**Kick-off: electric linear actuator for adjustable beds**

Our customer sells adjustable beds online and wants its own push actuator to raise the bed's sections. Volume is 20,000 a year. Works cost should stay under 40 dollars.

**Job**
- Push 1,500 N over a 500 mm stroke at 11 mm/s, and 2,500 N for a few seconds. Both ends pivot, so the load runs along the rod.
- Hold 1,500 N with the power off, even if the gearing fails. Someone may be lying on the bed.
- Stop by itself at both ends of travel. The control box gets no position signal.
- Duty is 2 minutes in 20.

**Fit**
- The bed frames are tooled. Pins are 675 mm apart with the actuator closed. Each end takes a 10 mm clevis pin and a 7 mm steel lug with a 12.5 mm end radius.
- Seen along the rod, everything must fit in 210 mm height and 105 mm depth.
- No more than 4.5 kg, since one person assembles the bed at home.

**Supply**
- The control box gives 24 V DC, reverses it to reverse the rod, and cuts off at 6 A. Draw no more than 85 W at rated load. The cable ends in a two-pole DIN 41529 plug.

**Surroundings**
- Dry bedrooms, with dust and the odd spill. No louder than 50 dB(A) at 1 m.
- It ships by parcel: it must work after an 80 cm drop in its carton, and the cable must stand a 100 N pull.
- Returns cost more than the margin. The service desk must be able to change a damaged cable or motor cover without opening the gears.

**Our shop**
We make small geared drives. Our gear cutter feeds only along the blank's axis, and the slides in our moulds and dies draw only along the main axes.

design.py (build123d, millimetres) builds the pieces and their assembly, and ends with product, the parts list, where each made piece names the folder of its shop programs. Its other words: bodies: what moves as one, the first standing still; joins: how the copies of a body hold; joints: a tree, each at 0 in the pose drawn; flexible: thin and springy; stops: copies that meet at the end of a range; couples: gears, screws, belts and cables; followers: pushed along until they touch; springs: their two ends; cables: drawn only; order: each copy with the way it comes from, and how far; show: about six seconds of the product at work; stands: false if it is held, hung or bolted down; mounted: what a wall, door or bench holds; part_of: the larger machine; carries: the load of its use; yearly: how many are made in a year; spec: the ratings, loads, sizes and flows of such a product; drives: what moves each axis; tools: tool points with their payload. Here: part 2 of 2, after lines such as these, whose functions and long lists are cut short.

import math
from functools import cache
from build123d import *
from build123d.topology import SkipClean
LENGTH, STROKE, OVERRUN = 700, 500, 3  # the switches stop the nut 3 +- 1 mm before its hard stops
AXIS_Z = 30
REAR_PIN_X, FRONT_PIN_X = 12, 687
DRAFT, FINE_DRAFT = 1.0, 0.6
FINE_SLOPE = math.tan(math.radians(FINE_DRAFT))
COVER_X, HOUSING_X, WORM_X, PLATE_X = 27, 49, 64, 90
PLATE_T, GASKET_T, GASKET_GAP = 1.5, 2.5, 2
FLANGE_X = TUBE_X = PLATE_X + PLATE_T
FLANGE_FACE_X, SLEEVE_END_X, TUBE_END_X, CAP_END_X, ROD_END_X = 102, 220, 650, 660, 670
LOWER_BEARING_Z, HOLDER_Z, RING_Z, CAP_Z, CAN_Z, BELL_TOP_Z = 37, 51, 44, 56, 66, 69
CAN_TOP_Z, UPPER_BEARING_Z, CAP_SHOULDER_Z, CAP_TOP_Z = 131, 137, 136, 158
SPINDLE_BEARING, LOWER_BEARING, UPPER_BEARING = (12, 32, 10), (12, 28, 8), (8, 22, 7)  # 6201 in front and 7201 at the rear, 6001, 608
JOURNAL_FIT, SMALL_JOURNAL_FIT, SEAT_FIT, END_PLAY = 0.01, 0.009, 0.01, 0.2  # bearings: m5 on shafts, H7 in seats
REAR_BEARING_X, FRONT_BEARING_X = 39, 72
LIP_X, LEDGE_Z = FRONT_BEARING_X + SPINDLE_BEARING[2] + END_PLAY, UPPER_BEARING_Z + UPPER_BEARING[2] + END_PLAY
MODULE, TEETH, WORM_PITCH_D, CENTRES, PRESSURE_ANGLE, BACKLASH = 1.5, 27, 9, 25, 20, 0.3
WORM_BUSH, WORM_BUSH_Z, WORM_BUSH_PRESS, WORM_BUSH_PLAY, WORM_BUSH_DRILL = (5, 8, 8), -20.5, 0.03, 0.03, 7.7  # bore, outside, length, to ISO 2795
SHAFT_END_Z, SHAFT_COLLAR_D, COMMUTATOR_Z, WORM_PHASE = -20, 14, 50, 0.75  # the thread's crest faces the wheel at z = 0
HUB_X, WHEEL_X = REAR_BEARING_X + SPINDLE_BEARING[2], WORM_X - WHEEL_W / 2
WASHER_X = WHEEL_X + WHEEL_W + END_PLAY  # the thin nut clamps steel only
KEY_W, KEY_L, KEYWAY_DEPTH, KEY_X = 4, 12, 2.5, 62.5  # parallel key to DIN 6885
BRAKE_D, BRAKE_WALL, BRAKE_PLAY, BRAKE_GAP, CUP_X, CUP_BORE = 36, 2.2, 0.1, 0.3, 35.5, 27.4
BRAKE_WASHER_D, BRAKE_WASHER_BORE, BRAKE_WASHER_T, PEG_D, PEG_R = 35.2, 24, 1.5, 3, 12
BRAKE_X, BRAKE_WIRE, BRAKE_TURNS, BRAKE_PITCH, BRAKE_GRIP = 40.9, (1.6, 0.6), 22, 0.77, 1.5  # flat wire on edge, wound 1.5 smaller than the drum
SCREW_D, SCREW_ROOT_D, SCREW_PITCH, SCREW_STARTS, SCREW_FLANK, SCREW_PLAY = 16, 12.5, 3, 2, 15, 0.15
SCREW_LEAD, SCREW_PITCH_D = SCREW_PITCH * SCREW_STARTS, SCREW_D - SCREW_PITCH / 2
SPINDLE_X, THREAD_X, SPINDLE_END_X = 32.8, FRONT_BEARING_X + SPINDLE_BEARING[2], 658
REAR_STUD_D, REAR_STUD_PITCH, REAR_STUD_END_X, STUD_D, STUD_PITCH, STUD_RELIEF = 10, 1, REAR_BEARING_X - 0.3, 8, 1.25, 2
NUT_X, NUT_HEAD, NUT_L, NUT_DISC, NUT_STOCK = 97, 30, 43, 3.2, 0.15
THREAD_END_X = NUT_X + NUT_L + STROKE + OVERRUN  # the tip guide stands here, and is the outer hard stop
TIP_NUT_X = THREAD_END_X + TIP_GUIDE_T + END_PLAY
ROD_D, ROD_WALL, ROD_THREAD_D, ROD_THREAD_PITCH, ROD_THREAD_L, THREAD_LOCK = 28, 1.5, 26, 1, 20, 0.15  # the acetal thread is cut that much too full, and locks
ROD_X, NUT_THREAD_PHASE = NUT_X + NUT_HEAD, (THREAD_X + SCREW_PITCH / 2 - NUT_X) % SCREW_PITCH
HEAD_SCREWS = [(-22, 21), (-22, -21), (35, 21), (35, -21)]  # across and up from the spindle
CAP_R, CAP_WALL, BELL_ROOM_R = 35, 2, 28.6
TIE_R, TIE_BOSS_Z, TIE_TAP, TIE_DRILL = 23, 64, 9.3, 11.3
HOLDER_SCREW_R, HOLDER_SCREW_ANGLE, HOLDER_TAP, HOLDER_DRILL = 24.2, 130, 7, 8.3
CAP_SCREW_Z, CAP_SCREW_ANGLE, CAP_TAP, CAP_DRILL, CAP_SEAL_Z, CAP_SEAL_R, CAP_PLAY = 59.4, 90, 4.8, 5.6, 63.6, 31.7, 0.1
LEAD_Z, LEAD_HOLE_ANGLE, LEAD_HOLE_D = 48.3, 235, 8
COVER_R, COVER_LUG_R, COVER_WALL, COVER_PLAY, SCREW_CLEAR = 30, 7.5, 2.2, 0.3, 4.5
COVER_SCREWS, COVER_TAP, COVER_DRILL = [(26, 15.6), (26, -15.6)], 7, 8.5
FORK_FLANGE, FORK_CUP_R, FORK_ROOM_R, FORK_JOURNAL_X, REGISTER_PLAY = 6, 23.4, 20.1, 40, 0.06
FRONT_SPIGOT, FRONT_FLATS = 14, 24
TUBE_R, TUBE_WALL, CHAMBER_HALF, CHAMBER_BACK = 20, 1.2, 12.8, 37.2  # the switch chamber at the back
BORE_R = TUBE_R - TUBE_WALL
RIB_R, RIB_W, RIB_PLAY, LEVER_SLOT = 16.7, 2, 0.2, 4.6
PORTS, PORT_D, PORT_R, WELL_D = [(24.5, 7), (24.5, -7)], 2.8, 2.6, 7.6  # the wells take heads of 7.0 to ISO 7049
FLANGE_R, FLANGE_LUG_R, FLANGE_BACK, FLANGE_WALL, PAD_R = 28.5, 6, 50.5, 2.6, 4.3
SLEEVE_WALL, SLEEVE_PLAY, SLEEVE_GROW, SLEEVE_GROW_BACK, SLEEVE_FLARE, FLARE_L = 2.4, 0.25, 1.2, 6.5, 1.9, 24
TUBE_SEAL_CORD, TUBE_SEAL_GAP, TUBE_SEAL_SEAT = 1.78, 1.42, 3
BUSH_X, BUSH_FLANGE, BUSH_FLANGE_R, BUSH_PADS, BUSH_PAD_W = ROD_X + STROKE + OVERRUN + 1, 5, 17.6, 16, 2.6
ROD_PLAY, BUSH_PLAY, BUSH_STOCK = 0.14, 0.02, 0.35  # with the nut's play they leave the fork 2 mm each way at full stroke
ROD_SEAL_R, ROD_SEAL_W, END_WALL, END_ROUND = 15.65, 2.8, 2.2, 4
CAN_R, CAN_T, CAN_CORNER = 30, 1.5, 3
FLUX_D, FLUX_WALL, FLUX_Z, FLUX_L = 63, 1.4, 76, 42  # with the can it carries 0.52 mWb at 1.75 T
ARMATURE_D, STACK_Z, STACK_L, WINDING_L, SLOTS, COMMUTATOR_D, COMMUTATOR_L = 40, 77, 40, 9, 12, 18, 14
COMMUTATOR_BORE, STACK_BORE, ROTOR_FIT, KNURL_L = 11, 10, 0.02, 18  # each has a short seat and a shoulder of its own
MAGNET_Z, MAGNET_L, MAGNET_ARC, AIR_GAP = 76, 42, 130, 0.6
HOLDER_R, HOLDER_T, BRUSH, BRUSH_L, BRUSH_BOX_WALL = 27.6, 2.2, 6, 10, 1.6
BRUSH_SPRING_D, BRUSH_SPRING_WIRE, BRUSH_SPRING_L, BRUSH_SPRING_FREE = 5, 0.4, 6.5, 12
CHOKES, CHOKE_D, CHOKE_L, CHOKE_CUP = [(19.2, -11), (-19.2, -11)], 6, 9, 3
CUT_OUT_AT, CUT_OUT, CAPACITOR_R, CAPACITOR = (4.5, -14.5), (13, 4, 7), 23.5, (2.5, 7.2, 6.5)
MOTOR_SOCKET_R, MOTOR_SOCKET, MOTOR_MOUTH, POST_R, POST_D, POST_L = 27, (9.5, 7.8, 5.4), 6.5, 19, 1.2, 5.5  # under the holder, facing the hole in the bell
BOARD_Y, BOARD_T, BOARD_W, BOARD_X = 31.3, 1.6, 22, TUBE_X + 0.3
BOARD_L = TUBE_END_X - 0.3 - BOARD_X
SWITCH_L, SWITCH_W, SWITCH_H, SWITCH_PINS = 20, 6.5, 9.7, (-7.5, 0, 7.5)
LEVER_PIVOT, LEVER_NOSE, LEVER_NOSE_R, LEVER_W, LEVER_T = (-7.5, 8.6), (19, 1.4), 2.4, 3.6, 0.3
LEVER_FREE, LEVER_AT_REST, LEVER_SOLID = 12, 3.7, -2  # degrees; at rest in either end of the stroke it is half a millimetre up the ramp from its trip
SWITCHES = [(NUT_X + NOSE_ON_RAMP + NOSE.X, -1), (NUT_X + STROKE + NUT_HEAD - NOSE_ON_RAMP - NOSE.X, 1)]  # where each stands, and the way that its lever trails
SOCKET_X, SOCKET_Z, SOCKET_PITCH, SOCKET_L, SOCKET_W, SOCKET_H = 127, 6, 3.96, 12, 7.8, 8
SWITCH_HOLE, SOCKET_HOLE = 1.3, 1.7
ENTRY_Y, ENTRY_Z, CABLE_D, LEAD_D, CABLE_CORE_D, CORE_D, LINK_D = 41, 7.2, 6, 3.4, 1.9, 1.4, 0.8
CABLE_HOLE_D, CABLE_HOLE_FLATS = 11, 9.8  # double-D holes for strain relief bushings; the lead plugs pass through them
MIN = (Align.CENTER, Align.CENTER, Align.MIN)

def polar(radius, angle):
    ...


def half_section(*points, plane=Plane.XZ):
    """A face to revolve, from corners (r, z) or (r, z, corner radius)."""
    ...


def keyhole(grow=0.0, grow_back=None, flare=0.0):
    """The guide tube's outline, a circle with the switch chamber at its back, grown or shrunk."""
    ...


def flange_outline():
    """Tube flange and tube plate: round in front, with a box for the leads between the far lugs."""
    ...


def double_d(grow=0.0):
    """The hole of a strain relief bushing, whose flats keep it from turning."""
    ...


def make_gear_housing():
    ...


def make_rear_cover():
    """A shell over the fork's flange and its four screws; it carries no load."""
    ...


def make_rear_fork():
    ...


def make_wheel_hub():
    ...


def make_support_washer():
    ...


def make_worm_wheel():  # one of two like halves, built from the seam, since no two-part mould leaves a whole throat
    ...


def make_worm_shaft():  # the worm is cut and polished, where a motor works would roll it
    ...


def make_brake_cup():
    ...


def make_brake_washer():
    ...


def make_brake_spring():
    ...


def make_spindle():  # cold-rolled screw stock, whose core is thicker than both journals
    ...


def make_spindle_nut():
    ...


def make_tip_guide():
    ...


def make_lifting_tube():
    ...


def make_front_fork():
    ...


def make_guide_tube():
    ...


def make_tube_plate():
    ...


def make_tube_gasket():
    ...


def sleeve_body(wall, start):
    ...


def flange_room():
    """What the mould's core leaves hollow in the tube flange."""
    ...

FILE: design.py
def make_tube_flange():
    face = FLANGE_FACE_X - FLANGE_X
    with BuildPart() as flange:
        extrude(Plane.XY.offset(GASKET_GAP) * flange_outline(), amount=face - GASKET_GAP, taper=DRAFT)
        fillet(flange.faces().sort_by(Axis.Z)[-1].edges(), 1)
        # Pads that bear on the plate and set the gasket's squeeze
        with Locations(*HEAD_SCREWS):
            Cone(PAD_R - 0.1, PAD_R, GASKET_GAP, align=MIN)
        add(sleeve_body(SLEEVE_WALL, face))
        add(flange_room(), mode=Mode.SUBTRACT)
        with Locations(*HEAD_SCREWS):
            Cone(SCREW_CLEAR / 2 + 0.1, SCREW_CLEAR / 2, face, align=MIN, mode=Mode.SUBTRACT)
        # Seat for the tube seal in the sleeve's mouth
        mouth = SLEEVE_END_X - FLANGE_X
        loft([Plane.XY.offset(z) * keyhole(TUBE_SEAL_GAP + grow) for z, grow in ((mouth - TUBE_SEAL_SEAT, -0.03), (mouth, 0.06))], mode=Mode.SUBTRACT)
    return flange.part


@cache
def bush_moulding():
    skirt, bore, sleeve = TUBE_END_X - BUSH_X, (ROD_D + ROD_PLAY) / 2 - 0.15, RIB_R - 0.3
    with BuildPart() as bush:
        revolve(half_section((bore + 0.7, 0), (sleeve - 0.3, 0), (sleeve, skirt), (BUSH_FLANGE_R, skirt), (BUSH_FLANGE_R - 0.1, skirt + BUSH_FLANGE), (bore - 0.3, skirt + BUSH_FLANGE), (bore, 0.8)))
        # Pads that seat it all round the tube's bore; its flange rests on the ends of the tube's ribs
        with BuildSketch(Plane.XY.offset(skirt)):
            with PolarLocations(sleeve - 1, BUSH_PADS, start_angle=180 / BUSH_PADS):
                Rectangle(BORE_R + BUSH_STOCK - sleeve + 1, BUSH_PAD_W, align=(Align.MIN, Align.CENTER))
        extrude(amount=-skirt, taper=FINE_DRAFT)
    return bush.part


def make_guide_bush():
    length, seat = TUBE_END_X - BUSH_X + BUSH_FLANGE, BORE_R - BUSH_PLAY / 2
    with BuildPart() as bush:
        add(bush_moulding())
        # Bore and pads are turned parallel in one chucking
        Cylinder((ROD_D + ROD_PLAY) / 2, length, align=MIN, mode=Mode.SUBTRACT)
        revolve(half_section((seat - 0.6, 0), (seat, 1), (seat, length), (TUBE_R, length), (TUBE_R, 0)), mode=Mode.SUBTRACT)
    return bush.part


def make_end_cap():
    depth = CAP_END_X - TUBE_END_X
    with BuildPart() as cap:
        extrude(keyhole(0.1), amount=depth, taper=2)
        fillet(cap.faces().sort_by(Axis.Z)[-1].edges(), END_ROUND - 0.5)
        # Seats for the bush and the rod seal
        lip, seal = ROD_D / 2 + 0.3, BUSH_FLANGE + ROD_SEAL_W
        revolve(half_section((0, 0), (BUSH_FLANGE_R + 0.15, 0), (BUSH_FLANGE_R + 0.05, BUSH_FLANGE), (ROD_SEAL_R + 0.4, BUSH_FLANGE), (ROD_SEAL_R + 0.03, BUSH_FLANGE + 0.4), (ROD_SEAL_R, seal), (lip + 0.1, seal),
                             (lip, depth), (0, depth)), mode=Mode.SUBTRACT)
        # Cored out behind the chamber, and wells for the two screws
        with BuildSketch():
            with Locations((TUBE_R - 0.4, 0)):
                RectangleRounded(BOARD_Y - TUBE_R + 1, 3.2, 0.8, align=(Align.MIN, Align.CENTER))
        extrude(amount=depth - END_WALL - 0.6, taper=DRAFT, mode=Mode.SUBTRACT)
        with BuildSketch():
            with Locations((BOARD_Y + 1.2, 0)):
                RectangleRounded(5.4, 2 * (CHAMBER_HALF - END_WALL) - 3, 0.8)
        extrude(amount=depth - END_WALL - 0.6, taper=DRAFT, mode=Mode.SUBTRACT)
        with Locations(*[polar(TUBE_R + 0.3, angle) for angle in (30, -30)]):
            Cone(1.35, 1.2, depth - END_WALL - 0.6, align=MIN, mode=Mode.SUBTRACT)
        with Locations(*PORTS):
            Cone(1.9, 1.95, END_WALL + 1, align=MIN, mode=Mode.SUBTRACT)
        with Locations(*[(y, z, END_WALL + 1) for y, z in PORTS]):
            Cone(WELL_D / 2, WELL_D / 2 + 0.1, depth, align=MIN, mode=Mode.SUBTRACT)
    return cap.part


# ---- Motor
def can_profile(grow):
    """The can's inside, or with grow its outside, from the rim to the axis."""
    r, top = CAN_R - CAN_T, CAN_TOP_Z - CAN_T - CAN_Z
    dome_r, dome = UPPER_BEARING[1] / 2 - 0.1, LEDGE_Z + 1 - CAN_Z
    return [(r + grow, 0), (r + grow, top + grow, CAN_CORNER + grow), (dome_r + grow, top + grow, CAN_CORNER + CAN_T - grow), (dome_r + grow, dome + grow, CAN_CORNER + grow), (0, dome + grow)]


def make_motor_can():
    with BuildPart() as can:
        revolve(half_section(*can_profile(CAN_T), *reversed(can_profile(0))))
        Cylinder((UPPER_BEARING[1] + SEAT_FIT) / 2, LEDGE_Z - CAN_Z, align=MIN, mode=Mode.SUBTRACT)
        with PolarLocations(TIE_R, 2, start_angle=90):
            Cylinder(SCREW_CLEAR / 2, CAN_TOP_Z, align=MIN, mode=Mode.SUBTRACT)
    return can.part


def make_flux_ring():
    with BuildPart() as ring:
        Cylinder(FLUX_D / 2, FLUX_L, align=MIN)
        Cylinder(FLUX_D / 2 - FLUX_WALL, FLUX_L, align=MIN, mode=Mode.SUBTRACT)
    return ring.part


def cap_profile(wall):
    """The motor cap's outside, or with wall its inside, from the rim to the axis."""
    shoulder, top = CAP_SHOULDER_Z - CAP_Z, CAP_TOP_Z - CAP_Z
    return [(CAP_R - wall, 0), (CAP_R - wall - shoulder * FINE_SLOPE, shoulder - wall, 5 - wall), (17 - wall, shoulder + 2 - wall, 2 + wall),
            (13.4 - wall, top - wall, 7 - wall), (0, top - wall)]


def make_motor_cap():
    with BuildPart() as cap:
        revolve(half_section(*cap_profile(0), *reversed(cap_profile(CAP_WALL))))
        with Locations((0, 0, CAP_SCREW_Z - CAP_Z)), PolarLocations(CAP_R, 1, start_angle=CAP_SCREW_ANGLE):
            Cylinder(1.7, 4 * CAP_WALL, rotation=(0, 90, 0), mode=Mode.SUBTRACT)
    return cap.part


def socket_posts():
    """Where the two posts of the motor's socket come up through the brush holder."""
    return [tuple(Vector(POST_R, way * SOCKET_PITCH / 2).rotate(Axis.Z, LEAD_HOLE_ANGLE))[:2] for way in (-1, 1)]


def make_brush_holder():
    inner, outer, half = COMMUTATOR_D / 2 + 1.5, COMMUTATOR_D / 2 + BRUSH_L + BRUSH_SPRING_L, BRUSH / 2 + 0.15
    roof = HOLDER_T + BRUSH + 0.3
    with BuildPart() as holder:
        with BuildSketch():
            Circle(HOLDER_R)
            Circle(inner, mode=Mode.SUBTRACT)
            with PolarLocations(TIE_R + 4, 2, start_angle=90):
                SlotCenterToCenter(8, 8.4, mode=Mode.SUBTRACT)
            with PolarLocations(HOLDER_SCREW_R, 2, start_angle=HOLDER_SCREW_ANGLE):
                Circle(1.7, mode=Mode.SUBTRACT)
            with Locations(*socket_posts()):
                Circle(POST_D / 2, mode=Mode.SUBTRACT)
        extrude(amount=HOLDER_T)
        # Cups for the two chokes
        with BuildSketch(Plane.XY.offset(HOLDER_T)):
            with Locations(*CHOKES):
                Circle(CHOKE_D / 2 + 1.3)
                Circle(CHOKE_D / 2 + 0.05, mode=Mode.SUBTRACT)
        extrude(amount=CHOKE_CUP, taper=DRAFT)
        # Two brush boxes
        with BuildSketch(Plane.XY.offset(HOLDER_T)):
            with PolarLocations(inner + 0.2, 2):
                Rectangle(outer + BRUSH_BOX_WALL - inner - 0.2, 2 * (half + BRUSH_BOX_WALL) + 0.3, align=(Align.MIN, Align.CENTER))
        extrude(amount=roof - HOLDER_T + BRUSH_BOX_WALL, taper=FINE_DRAFT)
        for room in brush_box_rooms():
            add(room, mode=Mode.SUBTRACT)
    return holder.part


@cache
def brush_box_rooms():
    """A box's channel, which is open above, and the slots from below that leave a lip on each side."""
    inner, outer, half = COMMUTATOR_D / 2, COMMUTATOR_D / 2 + BRUSH_L + BRUSH_SPRING_L, BRUSH / 2 + 0.15
    roof = HOLDER_T + BRUSH + 0.3
    with BuildPart() as channel:
        with BuildSketch(Plane.XY.offset(HOLDER_T)):
            with PolarLocations(inner, 2):
                Rectangle(outer - inner, half, align=(Align.MIN, Align.CENTER))
        extrude(amount=BRUSH + 2 * BRUSH_BOX_WALL, taper=-FINE_DRAFT)
    with BuildPart() as slots:
        with BuildSketch(Plane.XY.offset(roof)):
            with PolarLocations(inner, 2), GridLocations(0, 1.5 * half, 1, 2):
                Rectangle(outer - inner, half / 2, align=(Align.MIN, Align.CENTER))
        extrude(amount=-roof, taper=-FINE_DRAFT)
    return channel.part, slots.part


def make_brush_spring():
    with BuildPart() as spring:
        Cylinder(BRUSH_SPRING_D / 2, BRUSH_SPRING_L, align=MIN)
        Cylinder(BRUSH_SPRING_D / 2 - BRUSH_SPRING_WIRE, BRUSH_SPRING_L, align=MIN, mode=Mode.SUBTRACT)
    return spring.part


# ---- Switch board: X along the rod from its rear end, the switches on top and the sockets underneath
def switch_pins(x, way):
    return [(x - BOARD_X + way * dx, 0) for dx in SWITCH_PINS]


def socket_pins(side):
    return [(SOCKET_X - BOARD_X, side * SOCKET_Z + way * SOCKET_PITCH / 2) for way in (-1, 1)]


def board_outline():
    return [(0, -BOARD_W / 2), (BOARD_L, -BOARD_W / 2), (BOARD_L, BOARD_W / 2), (0, BOARD_W / 2)]


def make_switch_board():
    with BuildPart() as board:
        with BuildSketch():
            Polygon(*board_outline(), align=None)
            with Locations(*[p for switch in SWITCHES for p in switch_pins(*switch)]):
                Circle(SWITCH_HOLE / 2, mode=Mode.SUBTRACT)
            with Locations(*socket_pins(1), *socket_pins(-1)):
                Circle(SOCKET_HOLE / 2, mode=Mode.SUBTRACT)
        extrude(amount=BOARD_T)
    return board.part


def make_magnet():
    with BuildPart() as magnet:
        inner, outer = ARMATURE_D / 2 + AIR_GAP, CAN_R - CAN_T - 0.05
        plane = Plane.XZ.rotated((0, 0, -MAGNET_ARC / 2))
        revolve(half_section((inner, 0), (outer, 0), (outer, MAGNET_L), (inner, MAGNET_L), plane=plane), revolution_arc=MAGNET_ARC)
    return magnet.part


def make_armature():
    with BuildPart() as armature:
        with BuildSketch():
            Circle(ARMATURE_D / 2)
            with PolarLocations(ARMATURE_D / 2, SLOTS):
                Rectangle(4, 2.2, mode=Mode.SUBTRACT)
            Circle(STACK_BORE / 2, mode=Mode.SUBTRACT)
        extrude(amount=STACK_L)
    return armature.part


def make_winding_head():
    with BuildPart() as winding:
        revolve(half_section((6, 0), (ARMATURE_D / 2 - 2, 0), (ARMATURE_D / 2 - 2, WINDING_L, 6), (6, WINDING_L, 3)))
    return winding.part


def make_commutator():
    with BuildPart() as commutator:
        Cylinder(COMMUTATOR_D / 2, COMMUTATOR_L, align=MIN)
        with Locations((0, 0, COMMUTATOR_L)):  # the hooks that take the coils' ends
            Cylinder(COMMUTATOR_D / 2 + 1, STACK_Z - WINDING_L - COMMUTATOR_Z - COMMUTATOR_L, align=MIN)
        with PolarLocations(COMMUTATOR_D / 2 + 0.5, SLOTS, start_angle=180 / SLOTS):
            Box(3, 0.5, 2 * COMMUTATOR_L, align=MIN, mode=Mode.SUBTRACT)
        Cylinder(COMMUTATOR_BORE / 2, 2 * COMMUTATOR_L, align=MIN, mode=Mode.SUBTRACT)
    return commutator.part


def make_brush():
    with BuildPart() as brush:
        with BuildSketch():
            Rectangle(COMMUTATOR_D / 2 + BRUSH_L, BRUSH, align=(Align.MIN, Align.CENTER))
            Circle(COMMUTATOR_D / 2, mode=Mode.SUBTRACT)
        extrude(amount=BRUSH)
    return brush.part


def make_ring(sizes, inner):
    """A ball bearing's inner ring, or its outer ring with the seals and the balls, which run in the inner ring's groove."""
    bore, outside, width = sizes
    between = (bore + 0.32 * (outside - bore)) / 2
    balls = lambda play: Solid.make_torus((bore + outside) / 4, 0.14 * (outside - bore) + play, Plane.XY.offset(width / 2))
    with BuildPart() as ring:
        if inner:
            revolve(half_section((bore / 2, 0), (between, 0), (between, width), (bore / 2, width)))
            add(balls(0.02), mode=Mode.SUBTRACT)
        else:
            revolve(half_section((between + 0.3, 0), (outside / 2, 0, 0.3), (outside / 2, width, 0.3), (between + 0.3, width)))
            add(balls(0))
    return ring.part


def make_screw(size, length, head_d, head_h, point=0.12):
    """A round-headed screw with a cross recess."""
    r = size / 2
    with BuildPart() as screw:
        revolve(half_section((0, -length), (r * (0.76 if point < 0.5 else 0.2), -length), (r, point * size - length), (r, 0), (head_d / 2, 0), (head_d / 2, head_h, 0.55 * head_h), (0, head_h)))
        with BuildSketch(Plane.XY.offset(head_h)):
            Rectangle(size, size / 5)
            Rectangle(size / 5, size)
        extrude(amount=-0.55 * head_h, mode=Mode.SUBTRACT)
    return screw.part


def make_lock_nut():
    with BuildPart() as nut:
        with BuildSketch():
            RegularPolygon(6.5, 6, major_radius=False)
        extrude(amount=7.6)
        revolve(half_section((0, 0), (8.95, 0), (8.95, 1.2), (6.1, 2.6), (6.1, 7.6), (5.2, 9.4), (0, 9.4)))
        Cylinder(STUD_D / 2, 9.4, align=MIN, mode=Mode.SUBTRACT)
    return nut.part


def make_thin_nut():
    with BuildPart() as nut:
        with BuildSketch():
            RegularPolygon(8, 6, major_radius=False)
        extrude(amount=5)
        revolve(half_section((REAR_STUD_D / 2, 0), (8, 0), (9.25, 1), (9.25, 4), (8, 5), (REAR_STUD_D / 2, 5)), mode=Mode.INTERSECT)
    return nut.part


def make_worm_bush():
    bore, outside, length = WORM_BUSH[0] / 2, (WORM_BUSH[1] + WORM_BUSH_PRESS) / 2, WORM_BUSH[2]
    with BuildPart() as bush:
        revolve(half_section((bore, 0), (outside - 0.3, 0), (outside, 0.3), (outside, length), (bore + 0.3, length), (bore, length - 0.3)))
    return bush.part


def make_choke():
    with BuildPart() as choke:
        Cylinder(CHOKE_D / 2, CHOKE_L, align=MIN)
        with Locations((0, 0, CHOKE_L)), GridLocations(0, CHOKE_D - 2, 1, 2):
            Cylinder(LINK_D / 2, 2, align=MIN)
    return choke.part


def make_potted(sizes):
    """A capacitor or a thermal cut-out in its case."""
    with BuildPart() as case:
        Box(*sizes, align=MIN)
        fillet(case.edges().filter_by(Axis.Z), 0.6)
    return case.part


def motor_plug_section(play):
    with BuildSketch() as section:
        RectangleRounded(6 + 2 * play, 3.6 + 2 * play, 0.5)
        with Locations((2, 1.8 + play)):  # the keyway
            Rectangle(1 - 2 * play, 1.6, mode=Mode.SUBTRACT)
    return section.sketch


def make_motor_socket():
    """A two-pole socket that hangs under z = 0 by its posts and opens toward +X."""
    with BuildPart() as socket:
        with Locations((MOTOR_SOCKET_R, 0, 0)):
            Box(*MOTOR_SOCKET, align=(Align.MAX, Align.CENTER, Align.MAX))
        with Locations((POST_R, 0, 0)), GridLocations(0, SOCKET_PITCH, 1, 2):
            Cylinder(POST_D / 2 + 0.02, POST_L, align=MIN)
        extrude(Plane((MOTOR_SOCKET_R, 0, LEAD_Z - HOLDER_Z), (0, 1, 0), (1, 0, 0)) * motor_plug_section(0.03), amount=-MOTOR_MOUTH, mode=Mode.SUBTRACT)
    return socket.part


def make_motor_plug():
    """It is moulded on the motor lead, shuts the bell's hole and snaps in behind its wall; X points away from the motor's axis."""
    r, wall = LEAD_HOLE_D / 2, BELL_ROOM_R - 0.8
    with BuildPart() as plug:
        revolve(half_section((MOTOR_SOCKET_R, 0), (MOTOR_SOCKET_R, r - 0.3), (wall, r + 0.4), (wall, r), (CAP_R, r), (CAP_R, r + 1), (CAP_R + 2.5, r + 1, 0.8), (CAP_R + 2.5, r - 0.8),
                             (CAP_R + 5, LEAD_D / 2 + 0.7), (CAP_R + 5, 0), plane=Plane.XY), Axis.X)
        extrude(Plane.YZ.offset(MOTOR_SOCKET_R) * motor_plug_section(0), amount=0.3 - MOTOR_MOUTH)
    return plug.part


def make_tube_seal():
    path = keyhole(TUBE_SEAL_GAP / 2).wire()
    with BuildPart() as seal:
        with BuildSketch(Plane(path @ 0, z_dir=path % 0)):
            Circle(TUBE_SEAL_CORD / 2)
        sweep(path=path)
    return seal.part


def make_key():
    with BuildPart() as key:
        with BuildSketch():
            SlotOverall(KEY_L, KEY_W)
        extrude(amount=KEY_W)
    return key.part


def make_o_ring(bore, cord):
    with BuildPart() as ring:
        Torus((bore + cord) / 2, cord / 2)
    return ring.part


def make_strain_relief(cable_d, tail):
    """A hinged bushing, shut: pressed into the plate from z = 0 to -PLATE_T, it pinches its cable and locks behind the plate."""
    r, bore = CABLE_HOLE_D / 2, cable_d / 2
    with BuildPart() as bushing:
        revolve(half_section((0, -PLATE_T - 4.5), (r - 0.8, -PLATE_T - 4.5), (r + 0.6, -PLATE_T), (r, -PLATE_T), (r, 0), (0, 0)))
        extrude(double_d(0.6), amount=-PLATE_T - 4.5, mode=Mode.INTERSECT)
        revolve(half_section((0, 0), (r + 1, 0), (r + 1, 3, 0.8), (bore + 1.5, 3), (bore + 0.8, tail), (0, tail)))
        Cylinder(bore, 4 * tail, mode=Mode.SUBTRACT)
    return bushing.part


def make_limit_switch():
    with BuildPart() as switch:
        Box(SWITCH_L, SWITCH_W, SWITCH_H, align=MIN)
        with Locations(*[(x, 0, -3.5) for x in SWITCH_PINS]):
            Cylinder(SWITCH_HOLE / 2 - 0.1, 3.5, align=MIN)
        with Locations((LEVER_PIVOT[0], 0, LEVER_PIVOT[1] - 0.72)):
            Box(2, LEVER_W + 0.1, SWITCH_H, align=MIN, mode=Mode.SUBTRACT)
        with Locations((-4.75, 0, 2.5), (4.75, 0, 2.5)):
            Cylinder(1.2, SWITCH_W, rotation=(90, 0, 0), mode=Mode.SUBTRACT)
    return switch.part


def make_switch_lever():
    """A springy strip about its pivot, with a nose like a roller."""
    strip = 1.85
    with BuildPart() as lever:
        with BuildSketch(Plane.XZ):
            with Locations((0, strip)):
                Rectangle(LEVER_NOSE[0], LEVER_T, align=(Align.MIN, Align.MIN))
            with Locations(LEVER_NOSE):
                Circle(LEVER_NOSE_R)
                Circle(LEVER_NOSE_R - LEVER_T, mode=Mode.SUBTRACT)
            with Locations((0, strip)):
                Rectangle(2 * LEVER_NOSE[0], 2 * LEVER_NOSE_R, align=(Align.MIN, Align.MAX), mode=Mode.SUBTRACT)
            Rectangle(LEVER_T, strip + LEVER_T, align=(Align.CENTER, Align.MIN))
            Circle(0.7)
        extrude(amount=LEVER_W / 2, both=True)
    return lever.part


def make_socket():
    """A two-pole socket that opens toward -X, with a keyway in its roof."""
    with BuildPart() as socket:
        with Locations((1.5, 0, 0)):
            Box(SOCKET_L, SOCKET_W, SOCKET_H, align=(Align.MAX, Align.CENTER, Align.MIN))
        with Locations((0, SOCKET_PITCH / 2, -3.2), (0, -SOCKET_PITCH / 2, -3.2)):
            Cylinder(SOCKET_HOLE / 2 - 0.15, 3.2, align=MIN)
        extrude(Plane.YZ.offset(1.5 - SOCKET_L) * lead_plug_section(0.05), amount=8, mode=Mode.SUBTRACT)
    return socket.part


def lead_plug_section(play):
    with BuildSketch() as section:
        with Locations((0, SOCKET_H / 2 - 0.3)):
            Rectangle(SOCKET_W - 1.4 + 2 * play, SOCKET_H - 2.4 + 2 * play)
        with Locations((0, SOCKET_H - 1)):
            Rectangle(2 + 2 * play, 2 + 2 * play)
    return section.sketch


def make_lead_plug():
    with BuildPart() as plug:
        extrude(Plane.YZ.offset(9.5 - SOCKET_L) * lead_plug_section(0), amount=-13)
    return plug.part


PLUG_D, PLUG_L, PLUG_TAIL = 16, 24, 32


def make_supply_plug():
    """An angled two-pole plug for a DIN 41529 socket: its barrel lies along Y, its ribbed tail along -X."""
    with BuildPart() as plug:
        revolve(half_section((0, -8), (PLUG_D / 2, -8, 3), (PLUG_D / 2, PLUG_L - 8, 1), (0, PLUG_L - 8), plane=Plane.XY), Axis.Y)
        revolve(half_section((0, 0), (0, 6.5), (-14, 6), (-PLUG_TAIL, 4), (-PLUG_TAIL, 0), plane=Plane.XY), Axis.X)
        for x in range(16, PLUG_TAIL - 1, 4):
            revolve(half_section((-x, 3.6), (-x - 1.4, 3.6), (-x - 1.4, 7), (-x, 7), plane=Plane.XY), Axis.X, mode=Mode.SUBTRACT)
        with Locations((0, PLUG_L - 8, 0)):
            Box(1.5, 9, 4.4, align=(Align.CENTER, Align.MIN, Align.CENTER))
        with Locations((3.5, PLUG_L - 4, 0)):
            Cylinder(0.75, 8, rotation=(90, 0, 0))
    return plug.part


# ---- Places
def along(x, y=0, z=0, way=1):
    """A piece's Z along the rod, its X toward the back."""
    return Plane(origin=(x, y, AXIS_Z + z), x_dir=(0, 1, 0), z_dir=(way, 0, 0)).location


def upright(z, radius=0, angle=0):
    """A piece's Z along the motor."""
    return Location((WORM_X, CENTRES, AXIS_Z + z), angle) * Location((radius, 0, 0))


def radial(z, radius, angle):
    """A piece's Z pointing away from the motor's axis."""
    return upright(z, radius, angle) * Rotation(0, 90, 0)


def on_board(x, height=0, z=0, side=1):
    """A piece standing on the board's switch side, or with side = -1 on its socket side."""
    face = BOARD_Y if side > 0 else BOARD_Y + BOARD_T
    return Plane(origin=(x, face - side * height, AXIS_Z + z), x_dir=(1, 0, 0), z_dir=(0, -side, 0)).location


def switch_place(x, way):
    return on_board(x) * Rotation(0, 0, 90 - 90 * way)


def lever_place(x, way, angle):
    return switch_place(x, way) * Location((LEVER_PIVOT[0], 0, LEVER_PIVOT[1])) * Rotation(0, -angle, 0)


def at(x, y=0, z=0):
    return [x, y, AXIS_Z + z]


def in_motor(z, x=0, y=0):
    return at(WORM_X + x, CENTRES + y, z)


BRUSH_Z = HOLDER_Z + HOLDER_T + BRUSH / 2
HOLDER_TOP = HOLDER_Z + HOLDER_T
PLUG_PLACE = Location((507, -190, 10.5), -35) * Rotation(0, 20, 0) * Rotation(40, 0, 0)


def cable(d, finish, *points):
    """A cable through points (x, y, z) or (x, y, z, direction); where none is given it runs on smoothly."""
    spots = [Vector(p[:3]) for p in points]
    ways = [Vector(p[3]) if len(p) > 3 else (spots[k] - spots[k - 1]).normalized() + (spots[k + 1] - spots[k]).normalized() for k, p in enumerate(points)]
    ways = [Vector(way.X, way.Y) if spot.Z == d / 2 else way for spot, way in zip(spots, ways)]  # level where it lies on the floor
    return {"d": d, "finish": finish, "through": [["frame", list(spot), list(way.normalized())] for spot, way in zip(spots, ways)]}


BACKWARD, FORWARD, ABOVE, BELOW = [-1, 0, 0], [1, 0, 0], [0, 0, 1], [0, 0, -1]
OUTWARD = [*polar(1, LEAD_HOLE_ANGLE), 0]
ENTRY_END_X, LEAD_PLUG_X, FLOOR = FLANGE_X + 6, SOCKET_X - SOCKET_L - 3.5, CABLE_D / 2
PLUG_END = PLUG_PLACE * Location((-PLUG_TAIL, 0, 0))

SUPPLY_CABLE = cable(
    CABLE_D, "black rubber", (*at(ENTRY_END_X, ENTRY_Y, -ENTRY_Z), BACKWARD), (*at(PLATE_X - 12, ENTRY_Y, -ENTRY_Z), BACKWARD), (45, 48, 19), (5, 46, 11), (-30, 22, 7),
    (-46, -30, FLOOR), (-47, -98, FLOOR), (-28, -189, FLOOR), (9, -262, FLOOR), (50, -286, FLOOR), (85, -266, FLOOR), (118, -226, FLOOR), (166, -200, FLOOR), (227, -187, FLOOR),
    (288, -203, FLOOR), (341, -243, FLOOR), (386, -292, FLOOR), (436, -327, FLOOR), (484, -334, FLOOR), (525, -300, FLOOR), (556, -231, FLOOR), (576, -135, FLOOR), (574, -75, 12),
    (550, -44, 27), (505, -34, 46), (446, -26, 57), (379, -22, 56), (318, -30, 47), (278, -48, 31), (248, -85, 16), (222, -135, 9), (192, -199, 9.5), (156, -268, FLOOR),
    (112, -300, FLOOR), (62, -305, FLOOR), (15, -270, 9.5), (-20, -185, 9.5), (-37, -95, 4), (-32, -20, FLOOR), (-8, 30, FLOOR), (40, 58, FLOOR), (100, 58, FLOOR), (180, 14, FLOOR),
    (268, -12, FLOOR), (330, -10, FLOOR), (382, -14, FLOOR), (422, -62, 8), (448, -128, 22), (*PLUG_END.position, PLUG_PLACE.x_axis.direction))
MOTOR_LEAD = cable(
    LEAD_D, "#7a4a28 plastic", (*in_motor(LEAD_Z, *polar(CAP_R + 5, LEAD_HOLE_ANGLE)), OUTWARD), (*at(40.5, -20.5, 47.5), [0.5, -0.87, -0.1]),
    (*at(51, -26.5, 46), [1, 0, -0.15]), at(74, -17, 39), at(84, 1, 33), at(87, 21.5, 32), (*at(84, 41.5, 31.5), [-0.45, 0.9, 0]), (*at(68, 51.5, 31), [-1, 0.1, -0.1]),
    (*at(59, 51, 27), [-0.7, -0.1, -0.7]), (*at(55.5, 49, 19), [0, -0.25, -1]), (*at(59, 46.5, 10.7), [0.7, -0.25, -0.7]), (*at(68, 43.5, ENTRY_Z), [1, -0.3, 0]),
    (*at(PLATE_X - 7, ENTRY_Y, ENTRY_Z), FORWARD), (*at(ENTRY_END_X, ENTRY_Y, ENTRY_Z), FORWARD))
PLUG_CORES = [cable(d, colour, (*at(ENTRY_END_X, ENTRY_Y, side * ENTRY_Z + way * d / 2), FORWARD),
                    (*at(LEAD_PLUG_X, BOARD_Y + BOARD_T + SOCKET_H / 2, side * SOCKET_Z + way * SOCKET_PITCH / 2), FORWARD))
              for side, d in ((-1, CABLE_CORE_D), (1, CORE_D)) for way, colour in ((1, "#7a4a28 plastic"), (-1, "blue plastic"))]
MOTOR_CORES = [cable(CORE_D, colour, *[(*in_motor(LEAD_Z, *tuple(Vector(radius, way * apart / 2).rotate(Axis.Z, LEAD_HOLE_ANGLE))[:2]), [-v for v in OUTWARD])
                                       for radius, apart in ((CAP_R + 5, CORE_D), (MOTOR_SOCKET_R, SOCKET_PITCH))])
               for way, colour in ((1, "#7a4a28 plastic"), (-1, "blue plastic"))]  # moulded into the motor's plug
POST_Z, CHOKE_Z, CUT_OUT_Z = HOLDER_Z + POST_L - 1, HOLDER_TOP + CHOKE_L + 1.5, HOLDER_TOP + CUT_OUT[2] / 2
link = lambda a, b: cable(LINK_D, "copper", *[(*spot, Vector(b) - Vector(a)) for spot in (a, b)])
choke_lead = lambda n, way: in_motor(CHOKE_Z, CHOKES[n][0], CHOKES[n][1] + way * (CHOKE_D / 2 - 1))
cut_out_lead = lambda way: in_motor(CUT_OUT_Z, CUT_OUT_AT[0] + way * CUT_OUT[0] / 2, CUT_OUT_AT[1])
POSTS = [in_motor(POST_Z, *post) for post in socket_posts()]
MOTOR_LINKS = [
    cable(LINK_D, "copper", (*POSTS[0], ABOVE), (*choke_lead(1, -1), [-1, 0.3, 0.3])), link(POSTS[1], cut_out_lead(-1)),
    cable(LINK_D, "copper", (*cut_out_lead(1), [1, 0.1, 1.5]), (*choke_lead(0, -1), [1, 0.2, 0.2])),
    *[link(post, list(Vector(post) + Vector(OUTWARD) * (CAPACITOR_R - CAPACITOR[0] / 2 - POST_R))) for post in POSTS]]
BRUSH_TAILS = [cable(LINK_D, "copper", (*choke_lead(n, 1), [-0.45 * way, 1, 0.2]), (*in_motor(BRUSH_Z + BRUSH / 2, 15 * way), BELOW)) for n, way in ((0, 1), (1, -1))]

if __name__ == "__main__":
    head_screw = lambda length: make_screw(4, length, 8, 3.1)
    small_screw = lambda length: make_screw(3, length, 5.6, 2.4)
    tube_screw = make_screw(3.5, 16, 6.6, 2.9, point=0.8)
    wheel_half = make_worm_wheel()
    spindle_inner, spindle_outer = make_ring(SPINDLE_BEARING, True), make_ring(SPINDLE_BEARING, False)
    assembly = Compound(children=[
        Location(at(WORM_X)) * make_gear_housing(),  # Gear housing-1
        along(COVER_X) * make_rear_cover(),  # Rear cover-1
        along(0) * make_rear_fork(),  # Rear fork-1

        *[along(HOUSING_X - FORK_FLANGE, y, z, -1) * head_screw(14) for y, z in HEAD_SCREWS],  # Fork screw
        *[along(COVER_X, y, z, -1) * small_screw(8) for y, z in COVER_SCREWS],  # Cover screw
        along(CUP_X - BRAKE_WASHER_T) * make_brake_washer(),  # Brake washer-1
        along(CUP_X) * make_brake_cup(),  # Brake cup-1
        along(BRAKE_X) * make_brake_spring(),  # Brake spring-1
        along(SPINDLE_X) * make_spindle(),  # Spindle-1
        along(REAR_BEARING_X) * spindle_inner,  # Rear bearing inner ring-1
        along(REAR_BEARING_X) * spindle_outer,  # Rear bearing outer ring-1
        along(FRONT_BEARING_X) * spindle_inner,  # Front bearing inner ring-1
        along(FRONT_BEARING_X) * spindle_outer,  # Front bearing outer ring-1
        Plane(at(KEY_X, SPINDLE_BEARING[0] / 2 - KEYWAY_DEPTH), (1, 0, 0), (0, 1, 0)).location * make_key(),  # Key-1
        along(HUB_X) * make_wheel_hub(),  # Wheel hub-1
        *[along(WORM_X, way=way) * wheel_half for way in (-1, 1)],  # Worm wheel
        along(WASHER_X) * make_support_washer(),  # Support washer-1
        along(REAR_BEARING_X, way=-1) * make_thin_nut(),  # Thin nut-1
        along(TIP_NUT_X) * make_lock_nut(),  # Lock nut-1
        along(THREAD_END_X) * make_tip_guide(),  # Tip guide-1
        along(NUT_X) * make_spindle_nut(),  # Spindle nut-1
        along(ROD_X) * make_lifting_tube(),  # Lifting tube-1
        along(ROD_END_X) * make_front_fork(),  # Front fork-1
        along(PLATE_X) * make_tube_plate(),  # Tube plate-1
        along(FLANGE_X) * make_tube_gasket(),  # Tube gasket-1
        along(TUBE_X) * make_guide_tube(),  # Guide tube-1
        along(FLANGE_X) * make_tube_flange(),  # Tube flange-1
        along(SLEEVE_END_X - TUBE_SEAL_SEAT + TUBE_SEAL_CORD / 2) * make_tube_seal(),  # Tube seal-1
        *[along(FLANGE_FACE_X, y, z) * head_screw(20) for y, z in HEAD_SCREWS],  # Flange screw
        *[along(PLATE_X, y, z, -1) * tube_screw for y, z in PORTS],  # Tube screw
        *[along(TUBE_END_X + END_WALL + 1, y, z) * tube_screw for y, z in PORTS],  # Tube screw
        along(BUSH_X) * make_guide_bush(),  # Guide bush-1
        along(TUBE_END_X + BUSH_FLANGE + ROD_SEAL_W / 2) * make_o_ring(27.5, 2),  # Rod seal-1
        along(TUBE_END_X) * make_end_cap(),  # End cap-1
        on_board(BOARD_X, -BOARD_T) * make_switch_board(),  # Switch board-1
        *[switch_place(*switch) * make_limit_switch() for switch in SWITCHES],  # Limit switch
        *[lever_place(*switch, angle) * make_switch_lever() for switch, angle in zip(SWITCHES, (LEVER_AT_REST, LEVER_FREE))],  # Switch lever
        *[on_board(SOCKET_X, 0, z, -1) * make_socket() for z in (-SOCKET_Z, SOCKET_Z)],  # Socket
        *[on_board(SOCKET_X, 0, z, -1) * make_lead_plug() for z in (-SOCKET_Z, SOCKET_Z)],  # Lead plug
        along(PLATE_X, ENTRY_Y, -ENTRY_Z, -1) * make_strain_relief(CABLE_D, 10),  # Cable strain relief-1
        along(PLATE_X, ENTRY_Y, ENTRY_Z, -1) * make_strain_relief(LEAD_D, 5),  # Lead strain relief-1
        upright(LEAD_Z, 0, LEAD_HOLE_ANGLE) * make_motor_plug(),  # Motor plug-1
        upright(WORM_BUSH_Z) * make_worm_bush(),  # Worm bush-1
        upright(0) * make_worm_shaft(),  # Worm shaft-1
        upright(LOWER_BEARING_Z) * make_ring(LOWER_BEARING, True),  # Lower bearing inner ring-1
        upright(LOWER_BEARING_Z) * make_ring(LOWER_BEARING, False),  # Lower bearing outer ring-1
        upright(UPPER_BEARING_Z) * make_ring(UPPER_BEARING, True),  # Upper bearing inner ring-1
        upright(UPPER_BEARING_Z) * make_ring(UPPER_BEARING, False),  # Upper bearing outer ring-1
        upright(COMMUTATOR_Z) * make_commutator(),  # Commutator-1
        upright(STACK_Z) * make_armature(),  # Armature-1
        *[upright(z) * Rotation(turn, 0, 0) * make_winding_head() for z, turn in ((STACK_Z, 180), (STACK_Z + STACK_L, 0))],  # Winding head
        upright(HOLDER_Z) * make_brush_holder(),  # Brush holder-1
        upright(HOLDER_Z, 0, LEAD_HOLE_ANGLE) * make_motor_socket(),  # Motor socket-1
        *[Location(in_motor(HOLDER_TOP, *spot)) * make_choke() for spot in CHOKES],  # Choke
        upright(HOLDER_TOP, CAPACITOR_R, LEAD_HOLE_ANGLE) * make_potted(CAPACITOR),  # Capacitor-1
        Location(in_motor(HOLDER_TOP, *CUT_OUT_AT)) * make_potted(CUT_OUT),  # Thermal cut-out-1
        *[upright(HOLDER_TOP, 0, a) * make_brush() for a in (0, 180)],  # Brush
        *[radial(BRUSH_Z, COMMUTATOR_D / 2 + BRUSH_L, a) * make_brush_spring() for a in (0, 180)],  # Brush spring
        *[upright(HOLDER_TOP, HOLDER_SCREW_R, HOLDER_SCREW_ANGLE + a) * small_screw(8) for a in (0, 180)],  # Holder screw
        upright(CAN_Z) * make_motor_can(),  # Motor can-1
        upright(FLUX_Z) * make_flux_ring(),  # Flux ring-1
        *[upright(MAGNET_Z, 0, a) * make_magnet() for a in (0, 180)],  # Magnet
        *[upright(CAN_TOP_Z, TIE_R, a) * make_screw(4, 75, 7, 2.6) for a in (90, 270)],  # Tie screw
        upright(CAP_SEAL_Z) * make_o_ring(63, 1.5),  # Cap seal-1
        upright(CAP_Z) * make_motor_cap(),  # Motor cap-1
        radial(CAP_SCREW_Z, CAP_R, CAP_SCREW_ANGLE) * small_screw(6),  # Cap screw-1
        PLUG_PLACE * make_supply_plug(),  # Supply plug-1
    ])

CREAM = "#ddd0b8 plastic"
MOTOR_SET = "parts of a brushed DC motor 24 V 80 W, 3000 rpm, 0.25 N m: ferrite magnets, insulated lamination stack, commutator and enamelled wire"
SWITCH = "changeover microswitch 20 x 9.7 x 6.5, 10 A, simulated roller lever, board pins at 7.5"
THRUST_BEARING = "angular contact ball bearing 7201 B, 12 x 32 x 10, 40 degrees, sealed"
GREASE = "synthetic lithium grease with PTFE, NLGI 2, for steel on acetal"
made = lambda folder, material, finish, **more: {"folder": folder, "material": material, "finish": finish, **more}
thread = lambda male, d, pitch, z0, z1: {"male": male, "d": d, "pitch": pitch, "from": [0, 0, z0], "to": [0, 0, z1]}
copies = lambda name, *numbers: [f"{name}-{n}" for n in numbers]
put = lambda names, way=None, travel=0, **more: {"put": names if isinstance(names, list) else [names], **({"from": way, "travel": travel} if way else {}), **more}
bearing = lambda name, n=1: [f"{name} bearing inner ring-{n}", f"{name} bearing outer ring-{n}"]

product = {
    "name": "Linear actuator 24 V, 1500 N, 500 mm stroke",
    "yearly": 20000,
    "pieces": {
        "Gear housing": made("gear_housing", "aluminium A380", "aluminium"),
        "Rear cover": made("rear_cover", "PA6-GF30", CREAM),
        "Rear fork": made("rear_fork", "aluminium A380", "#ddd0b8 paint"),
        "Brake washer": made("brake_washer", "phosphor bronze", "bronze"),
        "Brake cup": made("brake_cup", "sintered steel", "steel"),
        "Brake spring": made("brake_spring", "spring steel", "blackened steel", flexible=True),
        "Wheel hub": made("wheel_hub", "sintered steel", "steel"),
        "Worm wheel": made("worm_wheel", "acetal (POM)", "white plastic"),
        "Support washer": made("support_washer", "sintered steel", "steel"),
        "Tip guide": made("tip_guide", "acetal (POM)", "white plastic"),
        "Spindle nut": made("spindle_nut", "acetal (POM)", "white plastic", threads=[thread(True, ROD_THREAD_D, ROD_THREAD_PITCH, NUT_L, NUT_HEAD + 2)]),
        "Lifting tube": made("lifting_tube", "mild steel S235", "chrome", threads=[thread(False, ROD_THREAD_D, ROD_THREAD_PITCH, 0, ROD_THREAD_L),
                             thread(False, ROD_THREAD_D, ROD_THREAD_PITCH, ROD_END_X - ROD_X, ROD_END_X - ROD_X - ROD_THREAD_L)]),
        "Front fork": made("front_fork", "aluminium A380", "aluminium", threads=[thread(True, ROD_THREAD_D, ROD_THREAD_PITCH, -FRONT_SPIGOT, -2)]),
        "Tube plate": made("tube_plate", "steel DC01", "zinc steel"),
        "Tube gasket": made("tube_gasket", "rubber NBR", "black rubber"),
        "Guide tube": made("guide_tube", "aluminium 6063-T6", "#ddd0b8 paint"),
        "Tube flange": made("tube_flange", "PA6-GF30", CREAM),
        "Guide bush": made("guide_bush", "acetal (POM)", "white plastic"),
        "End cap": made("end_cap", "PA6-GF30", CREAM),
        "Switch board": made("switch_board", "FR4", "green"),
        "Worm shaft": made("worm_shaft", "steel C45", "steel"),
        "Brush holder": made("brush_holder", "PBT-GF30 V0", "black plastic"),
        "Brush spring": made("brush_spring", "stainless steel 304", "stainless steel"),
        "Motor can": made("motor_can", "steel DC01", "zinc steel"),
        "Flux ring": made("flux_ring", "mild steel S235", "zinc steel"),
        "Motor cap": made("motor_cap", "ABS V0", CREAM),
        "Spindle": {"bought": "cold-rolled trapezoidal lead screw Tr 16 x 6 (P3), right hand, C45, ordered with stepped ends and a keyway", "material": "steel C45", "finish": "steel", "grams": 765,
                    "threads": [thread(True, REAR_STUD_D, REAR_STUD_PITCH, 0, REAR_STUD_END_X - SPINDLE_X), thread(True, STUD_D, STUD_PITCH, SPINDLE_END_X - SPINDLE_X, TIP_NUT_X + STUD_RELIEF - SPINDLE_X)]},
        "Worm bush": {"bought": "oil-filled sintered bronze bush ISO 2795, 5 x 8 x 8", "material": "sintered bronze", "finish": "bronze", "grams": 1.6},
        "Magnet": {"bought": MOTOR_SET, "material": "ferrite", "finish": "dark grey paint", "grams": 89},
        "Armature": {"bought": MOTOR_SET, "material": "steel", "finish": "steel", "grams": 300},
        "Winding head": {"bought": MOTOR_SET, "material": "copper", "finish": "copper", "grams": 28},
        "Commutator": {"bought": MOTOR_SET, "material": "copper", "finish": "copper", "grams": 16},
        "Brush": {"bought": "carbon brush 6 x 6 x 10 with flexible lead, 6 A", "material": "copper graphite", "finish": "black plastic", "grams": 1},
        "Choke": {"bought": "rod-core suppression choke 3 uH 6 A, 6 x 9, both leads at one end", "material": "copper", "finish": "copper", "grams": 1.2},
        "Capacitor": {"bought": "film capacitor 100 nF 100 V, 7.2 x 2.5 x 6.5", "material": "plastic", "finish": "yellow plastic", "grams": 0.2},
        "Thermal cut-out": {"bought": "self-resetting bimetal motor protector 110 C, 24 V 8 A, 13 x 7 x 4", "material": "plastic", "finish": "white plastic", "grams": 0.8},
        "Motor socket": {"bought": "keyed low socket, 2 poles, 3.96 mm pitch, 10 A, side entry, with solder posts", "material": "plastic", "finish": "white plastic", "grams": 0.8},
        "Motor plug": {"bought": "keyed plug, 2 poles, 3.96 mm pitch, 10 A, with a snap-in grommet moulded on its lead", "material": "rubber", "finish": "black rubber", "grams": 1.2},
        "Rear bearing inner ring": {"bought": THRUST_BEARING, "material": "steel", "finish": "steel", "grams": 10},
        "Rear bearing outer ring": {"bought": THRUST_BEARING, "material": "steel", "finish": "steel", "grams": 26},
        "Front bearing inner ring": {"bought": "BEARING 6201"},
        "Front bearing outer ring": {"bought": "BEARING 6201"},
        "Lower bearing inner ring": {"bought": "BEARING 6001"},
        "Lower bearing outer ring": {"bought": "BEARING 6001"},
        "Upper bearing inner ring": {"bought": "BEARING 608"},
        "Upper bearing outer ring": {"bought": "BEARING 608"},
        "Key": {"bought": "parallel key DIN 6885 A 4 x 4 x 12", "material": "steel", "finish": "steel", "grams": 1.4},
        "Lock nut": {"bought": "flange lock nut DIN 6926 M8", "material": "steel", "finish": "zinc steel", "grams": 7, "threads": [thread(False, STUD_D, STUD_PITCH, 0, 9.4)]},
        "Thin nut": {"bought": "ISO4035 M10x1"},
        "Fork screw": {"bought": "ISO7045 M4x14"},
        "Cover screw": {"bought": "ISO7045 M3x8"},
        "Flange screw": {"bought": "ISO7045 M4x20"},
        "Tie screw": {"bought": "cheese head screw ISO 7048 M4 x 75 with locking patch, tightened to 0.4 N m", "material": "steel", "finish": "zinc steel", "grams": 7, "threads": [thread(True, 4, 0.7, -50, -75)]},
        "Holder screw": {"bought": "ISO7045 M3x8"},
        "Cap screw": {"bought": "ISO7045 M3x6"},
        "Tube screw": {"bought": "TAPPING 3.5x16"},
        "Rod seal": {"bought": "ORING 27.5x2", "material": "rubber NBR"},
        "Tube seal": {"bought": "O-ring 47.35 x 1.78, laid round the guide tube", "material": "rubber NBR", "finish": "black rubber", "grams": 0.5},
        "Cap seal": {"bought": "ORING 63x1.5", "material": "rubber NBR"},
        "Limit switch": {"bought": SWITCH, "material": "plastic", "finish": "black plastic", "grams": 1.6},
        "Switch lever": {"bought": SWITCH, "material": "stainless steel", "finish": "stainless steel", "grams": 0.2, "flexible": True},
        "Socket": {"bought": "keyed board socket, 2 poles, 3.96 mm pitch, 10 A, side entry", "material": "plastic", "finish": "white plastic", "grams": 1},
        "Lead plug": {"bought": "keyed crimp plug, 2 poles, 3.96 mm pitch, 10 A", "material": "plastic", "finish": "white plastic", "grams": 0.8},
        "Cable strain relief": {"bought": "hinged nylon strain relief bushing with bend guard for a 6 mm cable, double-D hole 11 x 9.8, holds 150 N and twisting", "material": "plastic", "finish": "black plastic", "grams": 1},
        "Lead strain relief": {"bought": "hinged nylon strain relief bushing for a 3.4 mm lead, double-D hole 11 x 9.8", "material": "plastic", "finish": "black plastic", "grams": 0.9},
        "Supply plug": {"bought": "angled plug DIN 41529, 2 poles, 24 V 6 A, moulded on its cable", "material": "plastic", "finish": "black plastic", "grams": 12},
    },
    "bodies": {
        "frame": ["Gear housing-1"],  # brake cup and spring stand still, as in lifting; in lowering they turn with the spindle
        "rod": ["Spindle nut-1", "Lifting tube-1", "Front fork-1"],
        "spindle": ["Spindle-1", "Rear bearing inner ring-1", "Front bearing inner ring-1", "Key-1", "Wheel hub-1", *copies("Worm wheel", 1, 2), "Support washer-1", "Thin nut-1", "Lock nut-1",
                    "Tip guide-1"],  # the tip guide is free to turn on its journal
        "rotor": ["Worm shaft-1", "Lower bearing inner ring-1", "Upper bearing inner ring-1", "Commutator-1", "Armature-1", *copies("Winding head", 1, 2)],
        "inner lever": ["Switch lever-1"],
        "outer lever": ["Switch lever-2"],
    },
    # The front fork is set parallel to the rear one within its last half turn, on thread locker; the thin nut and the machine screws have it too
    "joins": [
        ["Worm wheel-1", "Worm wheel-2", "weld"],  # ultrasonic, by a shear joint in tongue and groove, on a fluted mandrel that sets the teeth in line
        *[[half, "Wheel hub-1", "press"] for half in copies("Worm wheel", 1, 2)],
        *[[ring, "Spindle-1", "press"] for ring in ("Rear bearing inner ring-1", "Front bearing inner ring-1")],
        *[[part, "Worm shaft-1", "press"] for part in ("Lower bearing inner ring-1", "Upper bearing inner ring-1", "Commutator-1", "Armature-1")],
        ["Worm bush-1", "Gear housing-1", "press"],
        ["Motor socket-1", "Brush holder-1", "press"],
        *[[part, "Brush holder-1", "glue"] for part in (*copies("Choke", 1, 2), "Capacitor-1", "Thermal cut-out-1")],
        ["Tube seal-1", "Guide tube-1", "press"],  # pushed into the sleeve's mouth, where its 20% squeeze holds it
        *[[part, "Motor can-1", "glue"] for part in (*copies("Magnet", 1, 2), "Flux ring-1")],
        *[[part, "Switch board-1", "solder"] for part in copies("Limit switch", 1, 2) + copies("Socket", 1, 2)],
        *[[f"Lead plug-{n}", f"Socket-{n}", "press"] for n in (1, 2)],  # held by their contact springs and a friction lock, and pulled by hand
        *[[part, wall, "snap"] for part, wall in (("Cable strain relief-1", "Tube plate-1"), ("Lead strain relief-1", "Tube plate-1"), ("Motor plug-1", "Gear housing-1"))],
    ],
    "joints": [
        {"name": "stroke", "type": "slide", "on": "frame", "moves": "rod", "at": at(TUBE_END_X), "axis": FORWARD, "range": [-OVERRUN, STROKE + OVERRUN]},
        {"name": "spindle", "type": "hinge", "on": "frame", "moves": "spindle", "at": at(WORM_X), "axis": FORWARD},
        {"name": "rotor", "type": "hinge", "on": "frame", "moves": "rotor", "at": in_motor(STACK_Z), "axis": ABOVE},
        *[{"name": f"{end} switch", "type": "hinge", "on": "frame", "moves": f"{end} lever", "at": list(lever_place(x, way, 0).position), "axis": [0, 0, way], "range": [angle - LEVER_FREE, angle - LEVER_SOLID]}
          for end, (x, way), angle in zip(("inner", "outer"), SWITCHES, (LEVER_AT_REST, LEVER_FREE))],
    ],
    "stops": [
        {"joint": "stroke", "at": -OVERRUN, "between": ["Spindle nut-1", "Gear housing-1"]},
        {"joint": "stroke", "at": STROKE + OVERRUN, "between": ["Spindle nut-1", "Tip guide-1"]},
    ],
    # Both stages run in grease, at a friction of 0.1 or less: 1,500 N takes 2.6 N m at the spindle and, with bush, seal and brake spring, 175 of the motor's 250 N mm; 2,500 N takes 285.
    "couples": [
        {"follows": "spindle", "drive": "stroke", "ratio": -360 / SCREW_LEAD, "between": ["Spindle-1", "Spindle nut-1"], "starts": SCREW_STARTS, "grease": GREASE},
        {"follows": "rotor", "drive": "spindle", "ratio": -TEETH, "between": ["Worm shaft-1", "Worm wheel-1"], "grease": GREASE},
    ],
    "followers": [
        {"joint": "inner switch", "between": ["Switch lever-1", "Spindle nut-1"], "toward": -1},
        {"joint": "outer switch", "between": ["Switch lever-2", "Spindle nut-1"], "toward": -1},
    ],
    "springs": [{"copy": f"Brush spring-{n}", "from": ["frame", in_motor(BRUSH_Z, way * (COMMUTATOR_D / 2 + BRUSH_L))],
                 "to": ["frame", in_motor(BRUSH_Z, way * (COMMUTATOR_D / 2 + BRUSH_L + BRUSH_SPRING_L))]} for n, way in ((1, 1), (2, -1))],
    # Supply: one rail, 24 V DC from the bed's control box, 0.7 A idle, 3.5 A at rated load, cut off there at 6 A; reversing it reverses the rod.
    # Duty is 2 minutes in 20. The drive is for dry rooms: its seals keep off dust and spills, and it breathes through the face joints at both ends.
    # Supply plug > supply cable (2 x 0.75 mm2) > Lead plug-1 > switch board > Lead plug-2 > motor lead (2 x 0.5 mm2, thin wall) > Motor plug-1 > Motor socket-1.
    # On the brush holder the capacitor lies across the socket's posts; one post leads through a choke to its brush's tail, the other through the thermal cut-out and a choke.
    # On the board both limit switches lie in series with the motor; a diode across each lets the rod leave that end again.
    # A tripped switch shorts the motor through a second diode, which stops the rod within 0.5 mm.
    # The handset's buttons are hold-to-run and act in the control box. The brake is worked by the load and needs no current. No wire moves.
    "cables": [SUPPLY_CABLE, MOTOR_LEAD, *PLUG_CORES, *MOTOR_CORES, *MOTOR_LINKS, *BRUSH_TAILS],
    "order": [
        put("Gear housing-1"),
        put("Worm bush-1", ABOVE, 95),
        {"group": "wheel halves", "steps": [put("Worm wheel-1"), put("Worm wheel-2", FORWARD, 4)]},
        {"group": "wheel", "steps": [put("Wheel hub-1"), put("@wheel halves", FORWARD, 14)]},
        # The rear bearing takes thrust one way only: the thick side of its outer ring goes against the cup's shoulder
        {"group": "brake cup", "steps": [put("Brake cup-1"), put(bearing("Rear"), FORWARD, 14)]},
        # The brake spring is greased, and goes on its drums turned against its winding
        {"group": "spindle", "steps": [
            put("Spindle-1"), put(bearing("Front"), BACKWARD, 52), put("Support washer-1", BACKWARD, 42), put("Key-1", [0, 1, 0], 6), put("@wheel", BACKWARD, 40),
            put("Brake spring-1", BACKWARD, 28), put("@brake cup", BACKWARD, 25), put("Thin nut-1", BACKWARD, 10)]},
        # 12 g of grease go into the worm's bore and round the wheel, a film on the brake washer, and 8 g along the spindle's thread and into the guide tube's bore
        put("@spindle", BACKWARD, 630),  # ahead of the rotor, since the throated wheel can't pass the worm
        {"group": "rear fork", "steps": [put("Rear fork-1"), put("Brake washer-1", FORWARD, 22)]},
        put("@rear fork", BACKWARD, 30),
        put(copies("Fork screw", 1, 2, 3, 4), BACKWARD, 35),
        put("Rear cover-1", BACKWARD, 52),
        put(copies("Cover screw", 1, 2), BACKWARD, 12),
        # The brush holder is wired and tested on the bench
        {"group": "brushes", "steps": [
            put("Brush holder-1"),
            *[put(f"{part}-{n}", path=[[-way * reach, 0, 0], [0, 0, 14]]) for n, way in ((1, 1), (2, -1)) for part, reach in (("Brush spring", 20), ("Brush", 13))],
            put("Motor socket-1", BELOW, 8), put([*copies("Choke", 1, 2), "Capacitor-1", "Thermal cut-out-1"], ABOVE, 12)]},
        # Commutator and bare stack are pressed home, each on its own shoulder; then the rotor is wound, its hooks are welded, and it is varnished, skimmed and balanced
        {"group": "rotor", "steps": [
            put("Worm shaft-1"), put("Commutator-1", ABOVE, 98), put("Armature-1", ABOVE, 70), *[put(head, in_place="wound") for head in copies("Winding head", 1, 2)],
            put(bearing("Upper"), ABOVE, 10), put("@brushes", BELOW, 88), put(bearing("Lower"), BELOW, 68)]},
        put("@rotor", ABOVE, 94),  # the worm goes into the throat as a rack does, and rolls the free spindle a sixth of a turn in the lifting direction
        put(copies("Holder screw", 1, 2), ABOVE, 85),
        {"group": "stator", "steps": [put("Motor can-1"), put(copies("Magnet", 1, 2), BELOW, 56), put("Flux ring-1", ABOVE, 78)]},
        put("@stator", ABOVE, 82),
        put(copies("Tie screw", 1, 2), ABOVE, 84),
        put("Cap seal-1", ABOVE, 92),
        put("Motor cap-1", ABOVE, 98),
        put("Cap screw-1", [0, 1, 0], 10),
        put("Spindle nut-1", FORWARD, 95 * SCREW_LEAD, lead=SCREW_LEAD, at=at(NUT_X)),
        put("Tip guide-1", FORWARD, 18),
        put("Lock nut-1", FORWARD, 14),
        put("Lifting tube-1", FORWARD, 535),
        {"group": "board", "steps": [
            put("Switch board-1"), *[put([f"Limit switch-{n}", f"Switch lever-{n}"], [0, -1, 0], 8) for n in (1, 2)], put(copies("Socket", 1, 2), [0, 1, 0], 8)]},
        # Cable and motor lead come with both their plugs: the small ones pass through the plate before the bushings are shut on them, and the motor's plug hangs free until the end
        {"group": "guide tube", "steps": [
            put("Guide tube-1"), put("@board", BACKWARD, 565), put("Tube gasket-1", BACKWARD, 10), put("Tube plate-1", BACKWARD, 10), put(copies("Tube screw", 1, 2), BACKWARD, 20),
            put(copies("Lead plug", 1, 2), path=[[-9, 0, 0], [0, 14, 0]]), put(["Cable strain relief-1", "Lead strain relief-1"], BACKWARD, 10)]},
        put("@guide tube", FORWARD, 625),
        put("Tube flange-1", FORWARD, 585),
        put(copies("Flange screw", 1, 2, 3, 4), FORWARD, 24),
        put("Tube seal-1", FORWARD, 460),
        put("Guide bush-1", FORWARD, 50),
        put("Rod seal-1", FORWARD, 20),
        put("End cap-1", FORWARD, 24),
        put(copies("Tube screw", 3, 4), FORWARD, 26),
        put("Front fork-1", FORWARD, 20),
        put("Motor plug-1", OUTWARD, 18),
        put("Supply plug-1", ABOVE, 30),  # it comes moulded on its cable, which goes in with the guide tube
    ],
    # The brake holds the push that a bed puts on the rod, on the spindle itself, so that it holds with the worm wheel worn out too
    "drives": [{"joint": "stroke", "by": ["Magnet-1", "Armature-1"], "rated": 1500, "peak": 2500, "speed": 11, "brake": True}],
    "tools": [{"on": "Front fork-1", "at": at(FRONT_PIN_X), "payload_kg": 150}],  # along the rod only, since both ends pivot
    "show": [{"move": {"stroke": STROKE}, "seconds": 3}, {"move": {"stroke": 0}, "seconds": 3}],
    "carries": [{"on": ["Front fork-1"], "newtons": 1500, "way": BACKWARD}],
    "spec": {"grams": 3200, "volts": 24, "watts": 85,
             "work": [{"drive": "rotor", "by": "motor", "out": "stroke", "travel": STROKE, "newtons": 1500, "rated": 250}]},
    "stands": False,
    "mounted": ["Rear fork-1"],  # it hangs between two pins, one in each fork
    "part_of": "adjustable bed",
}
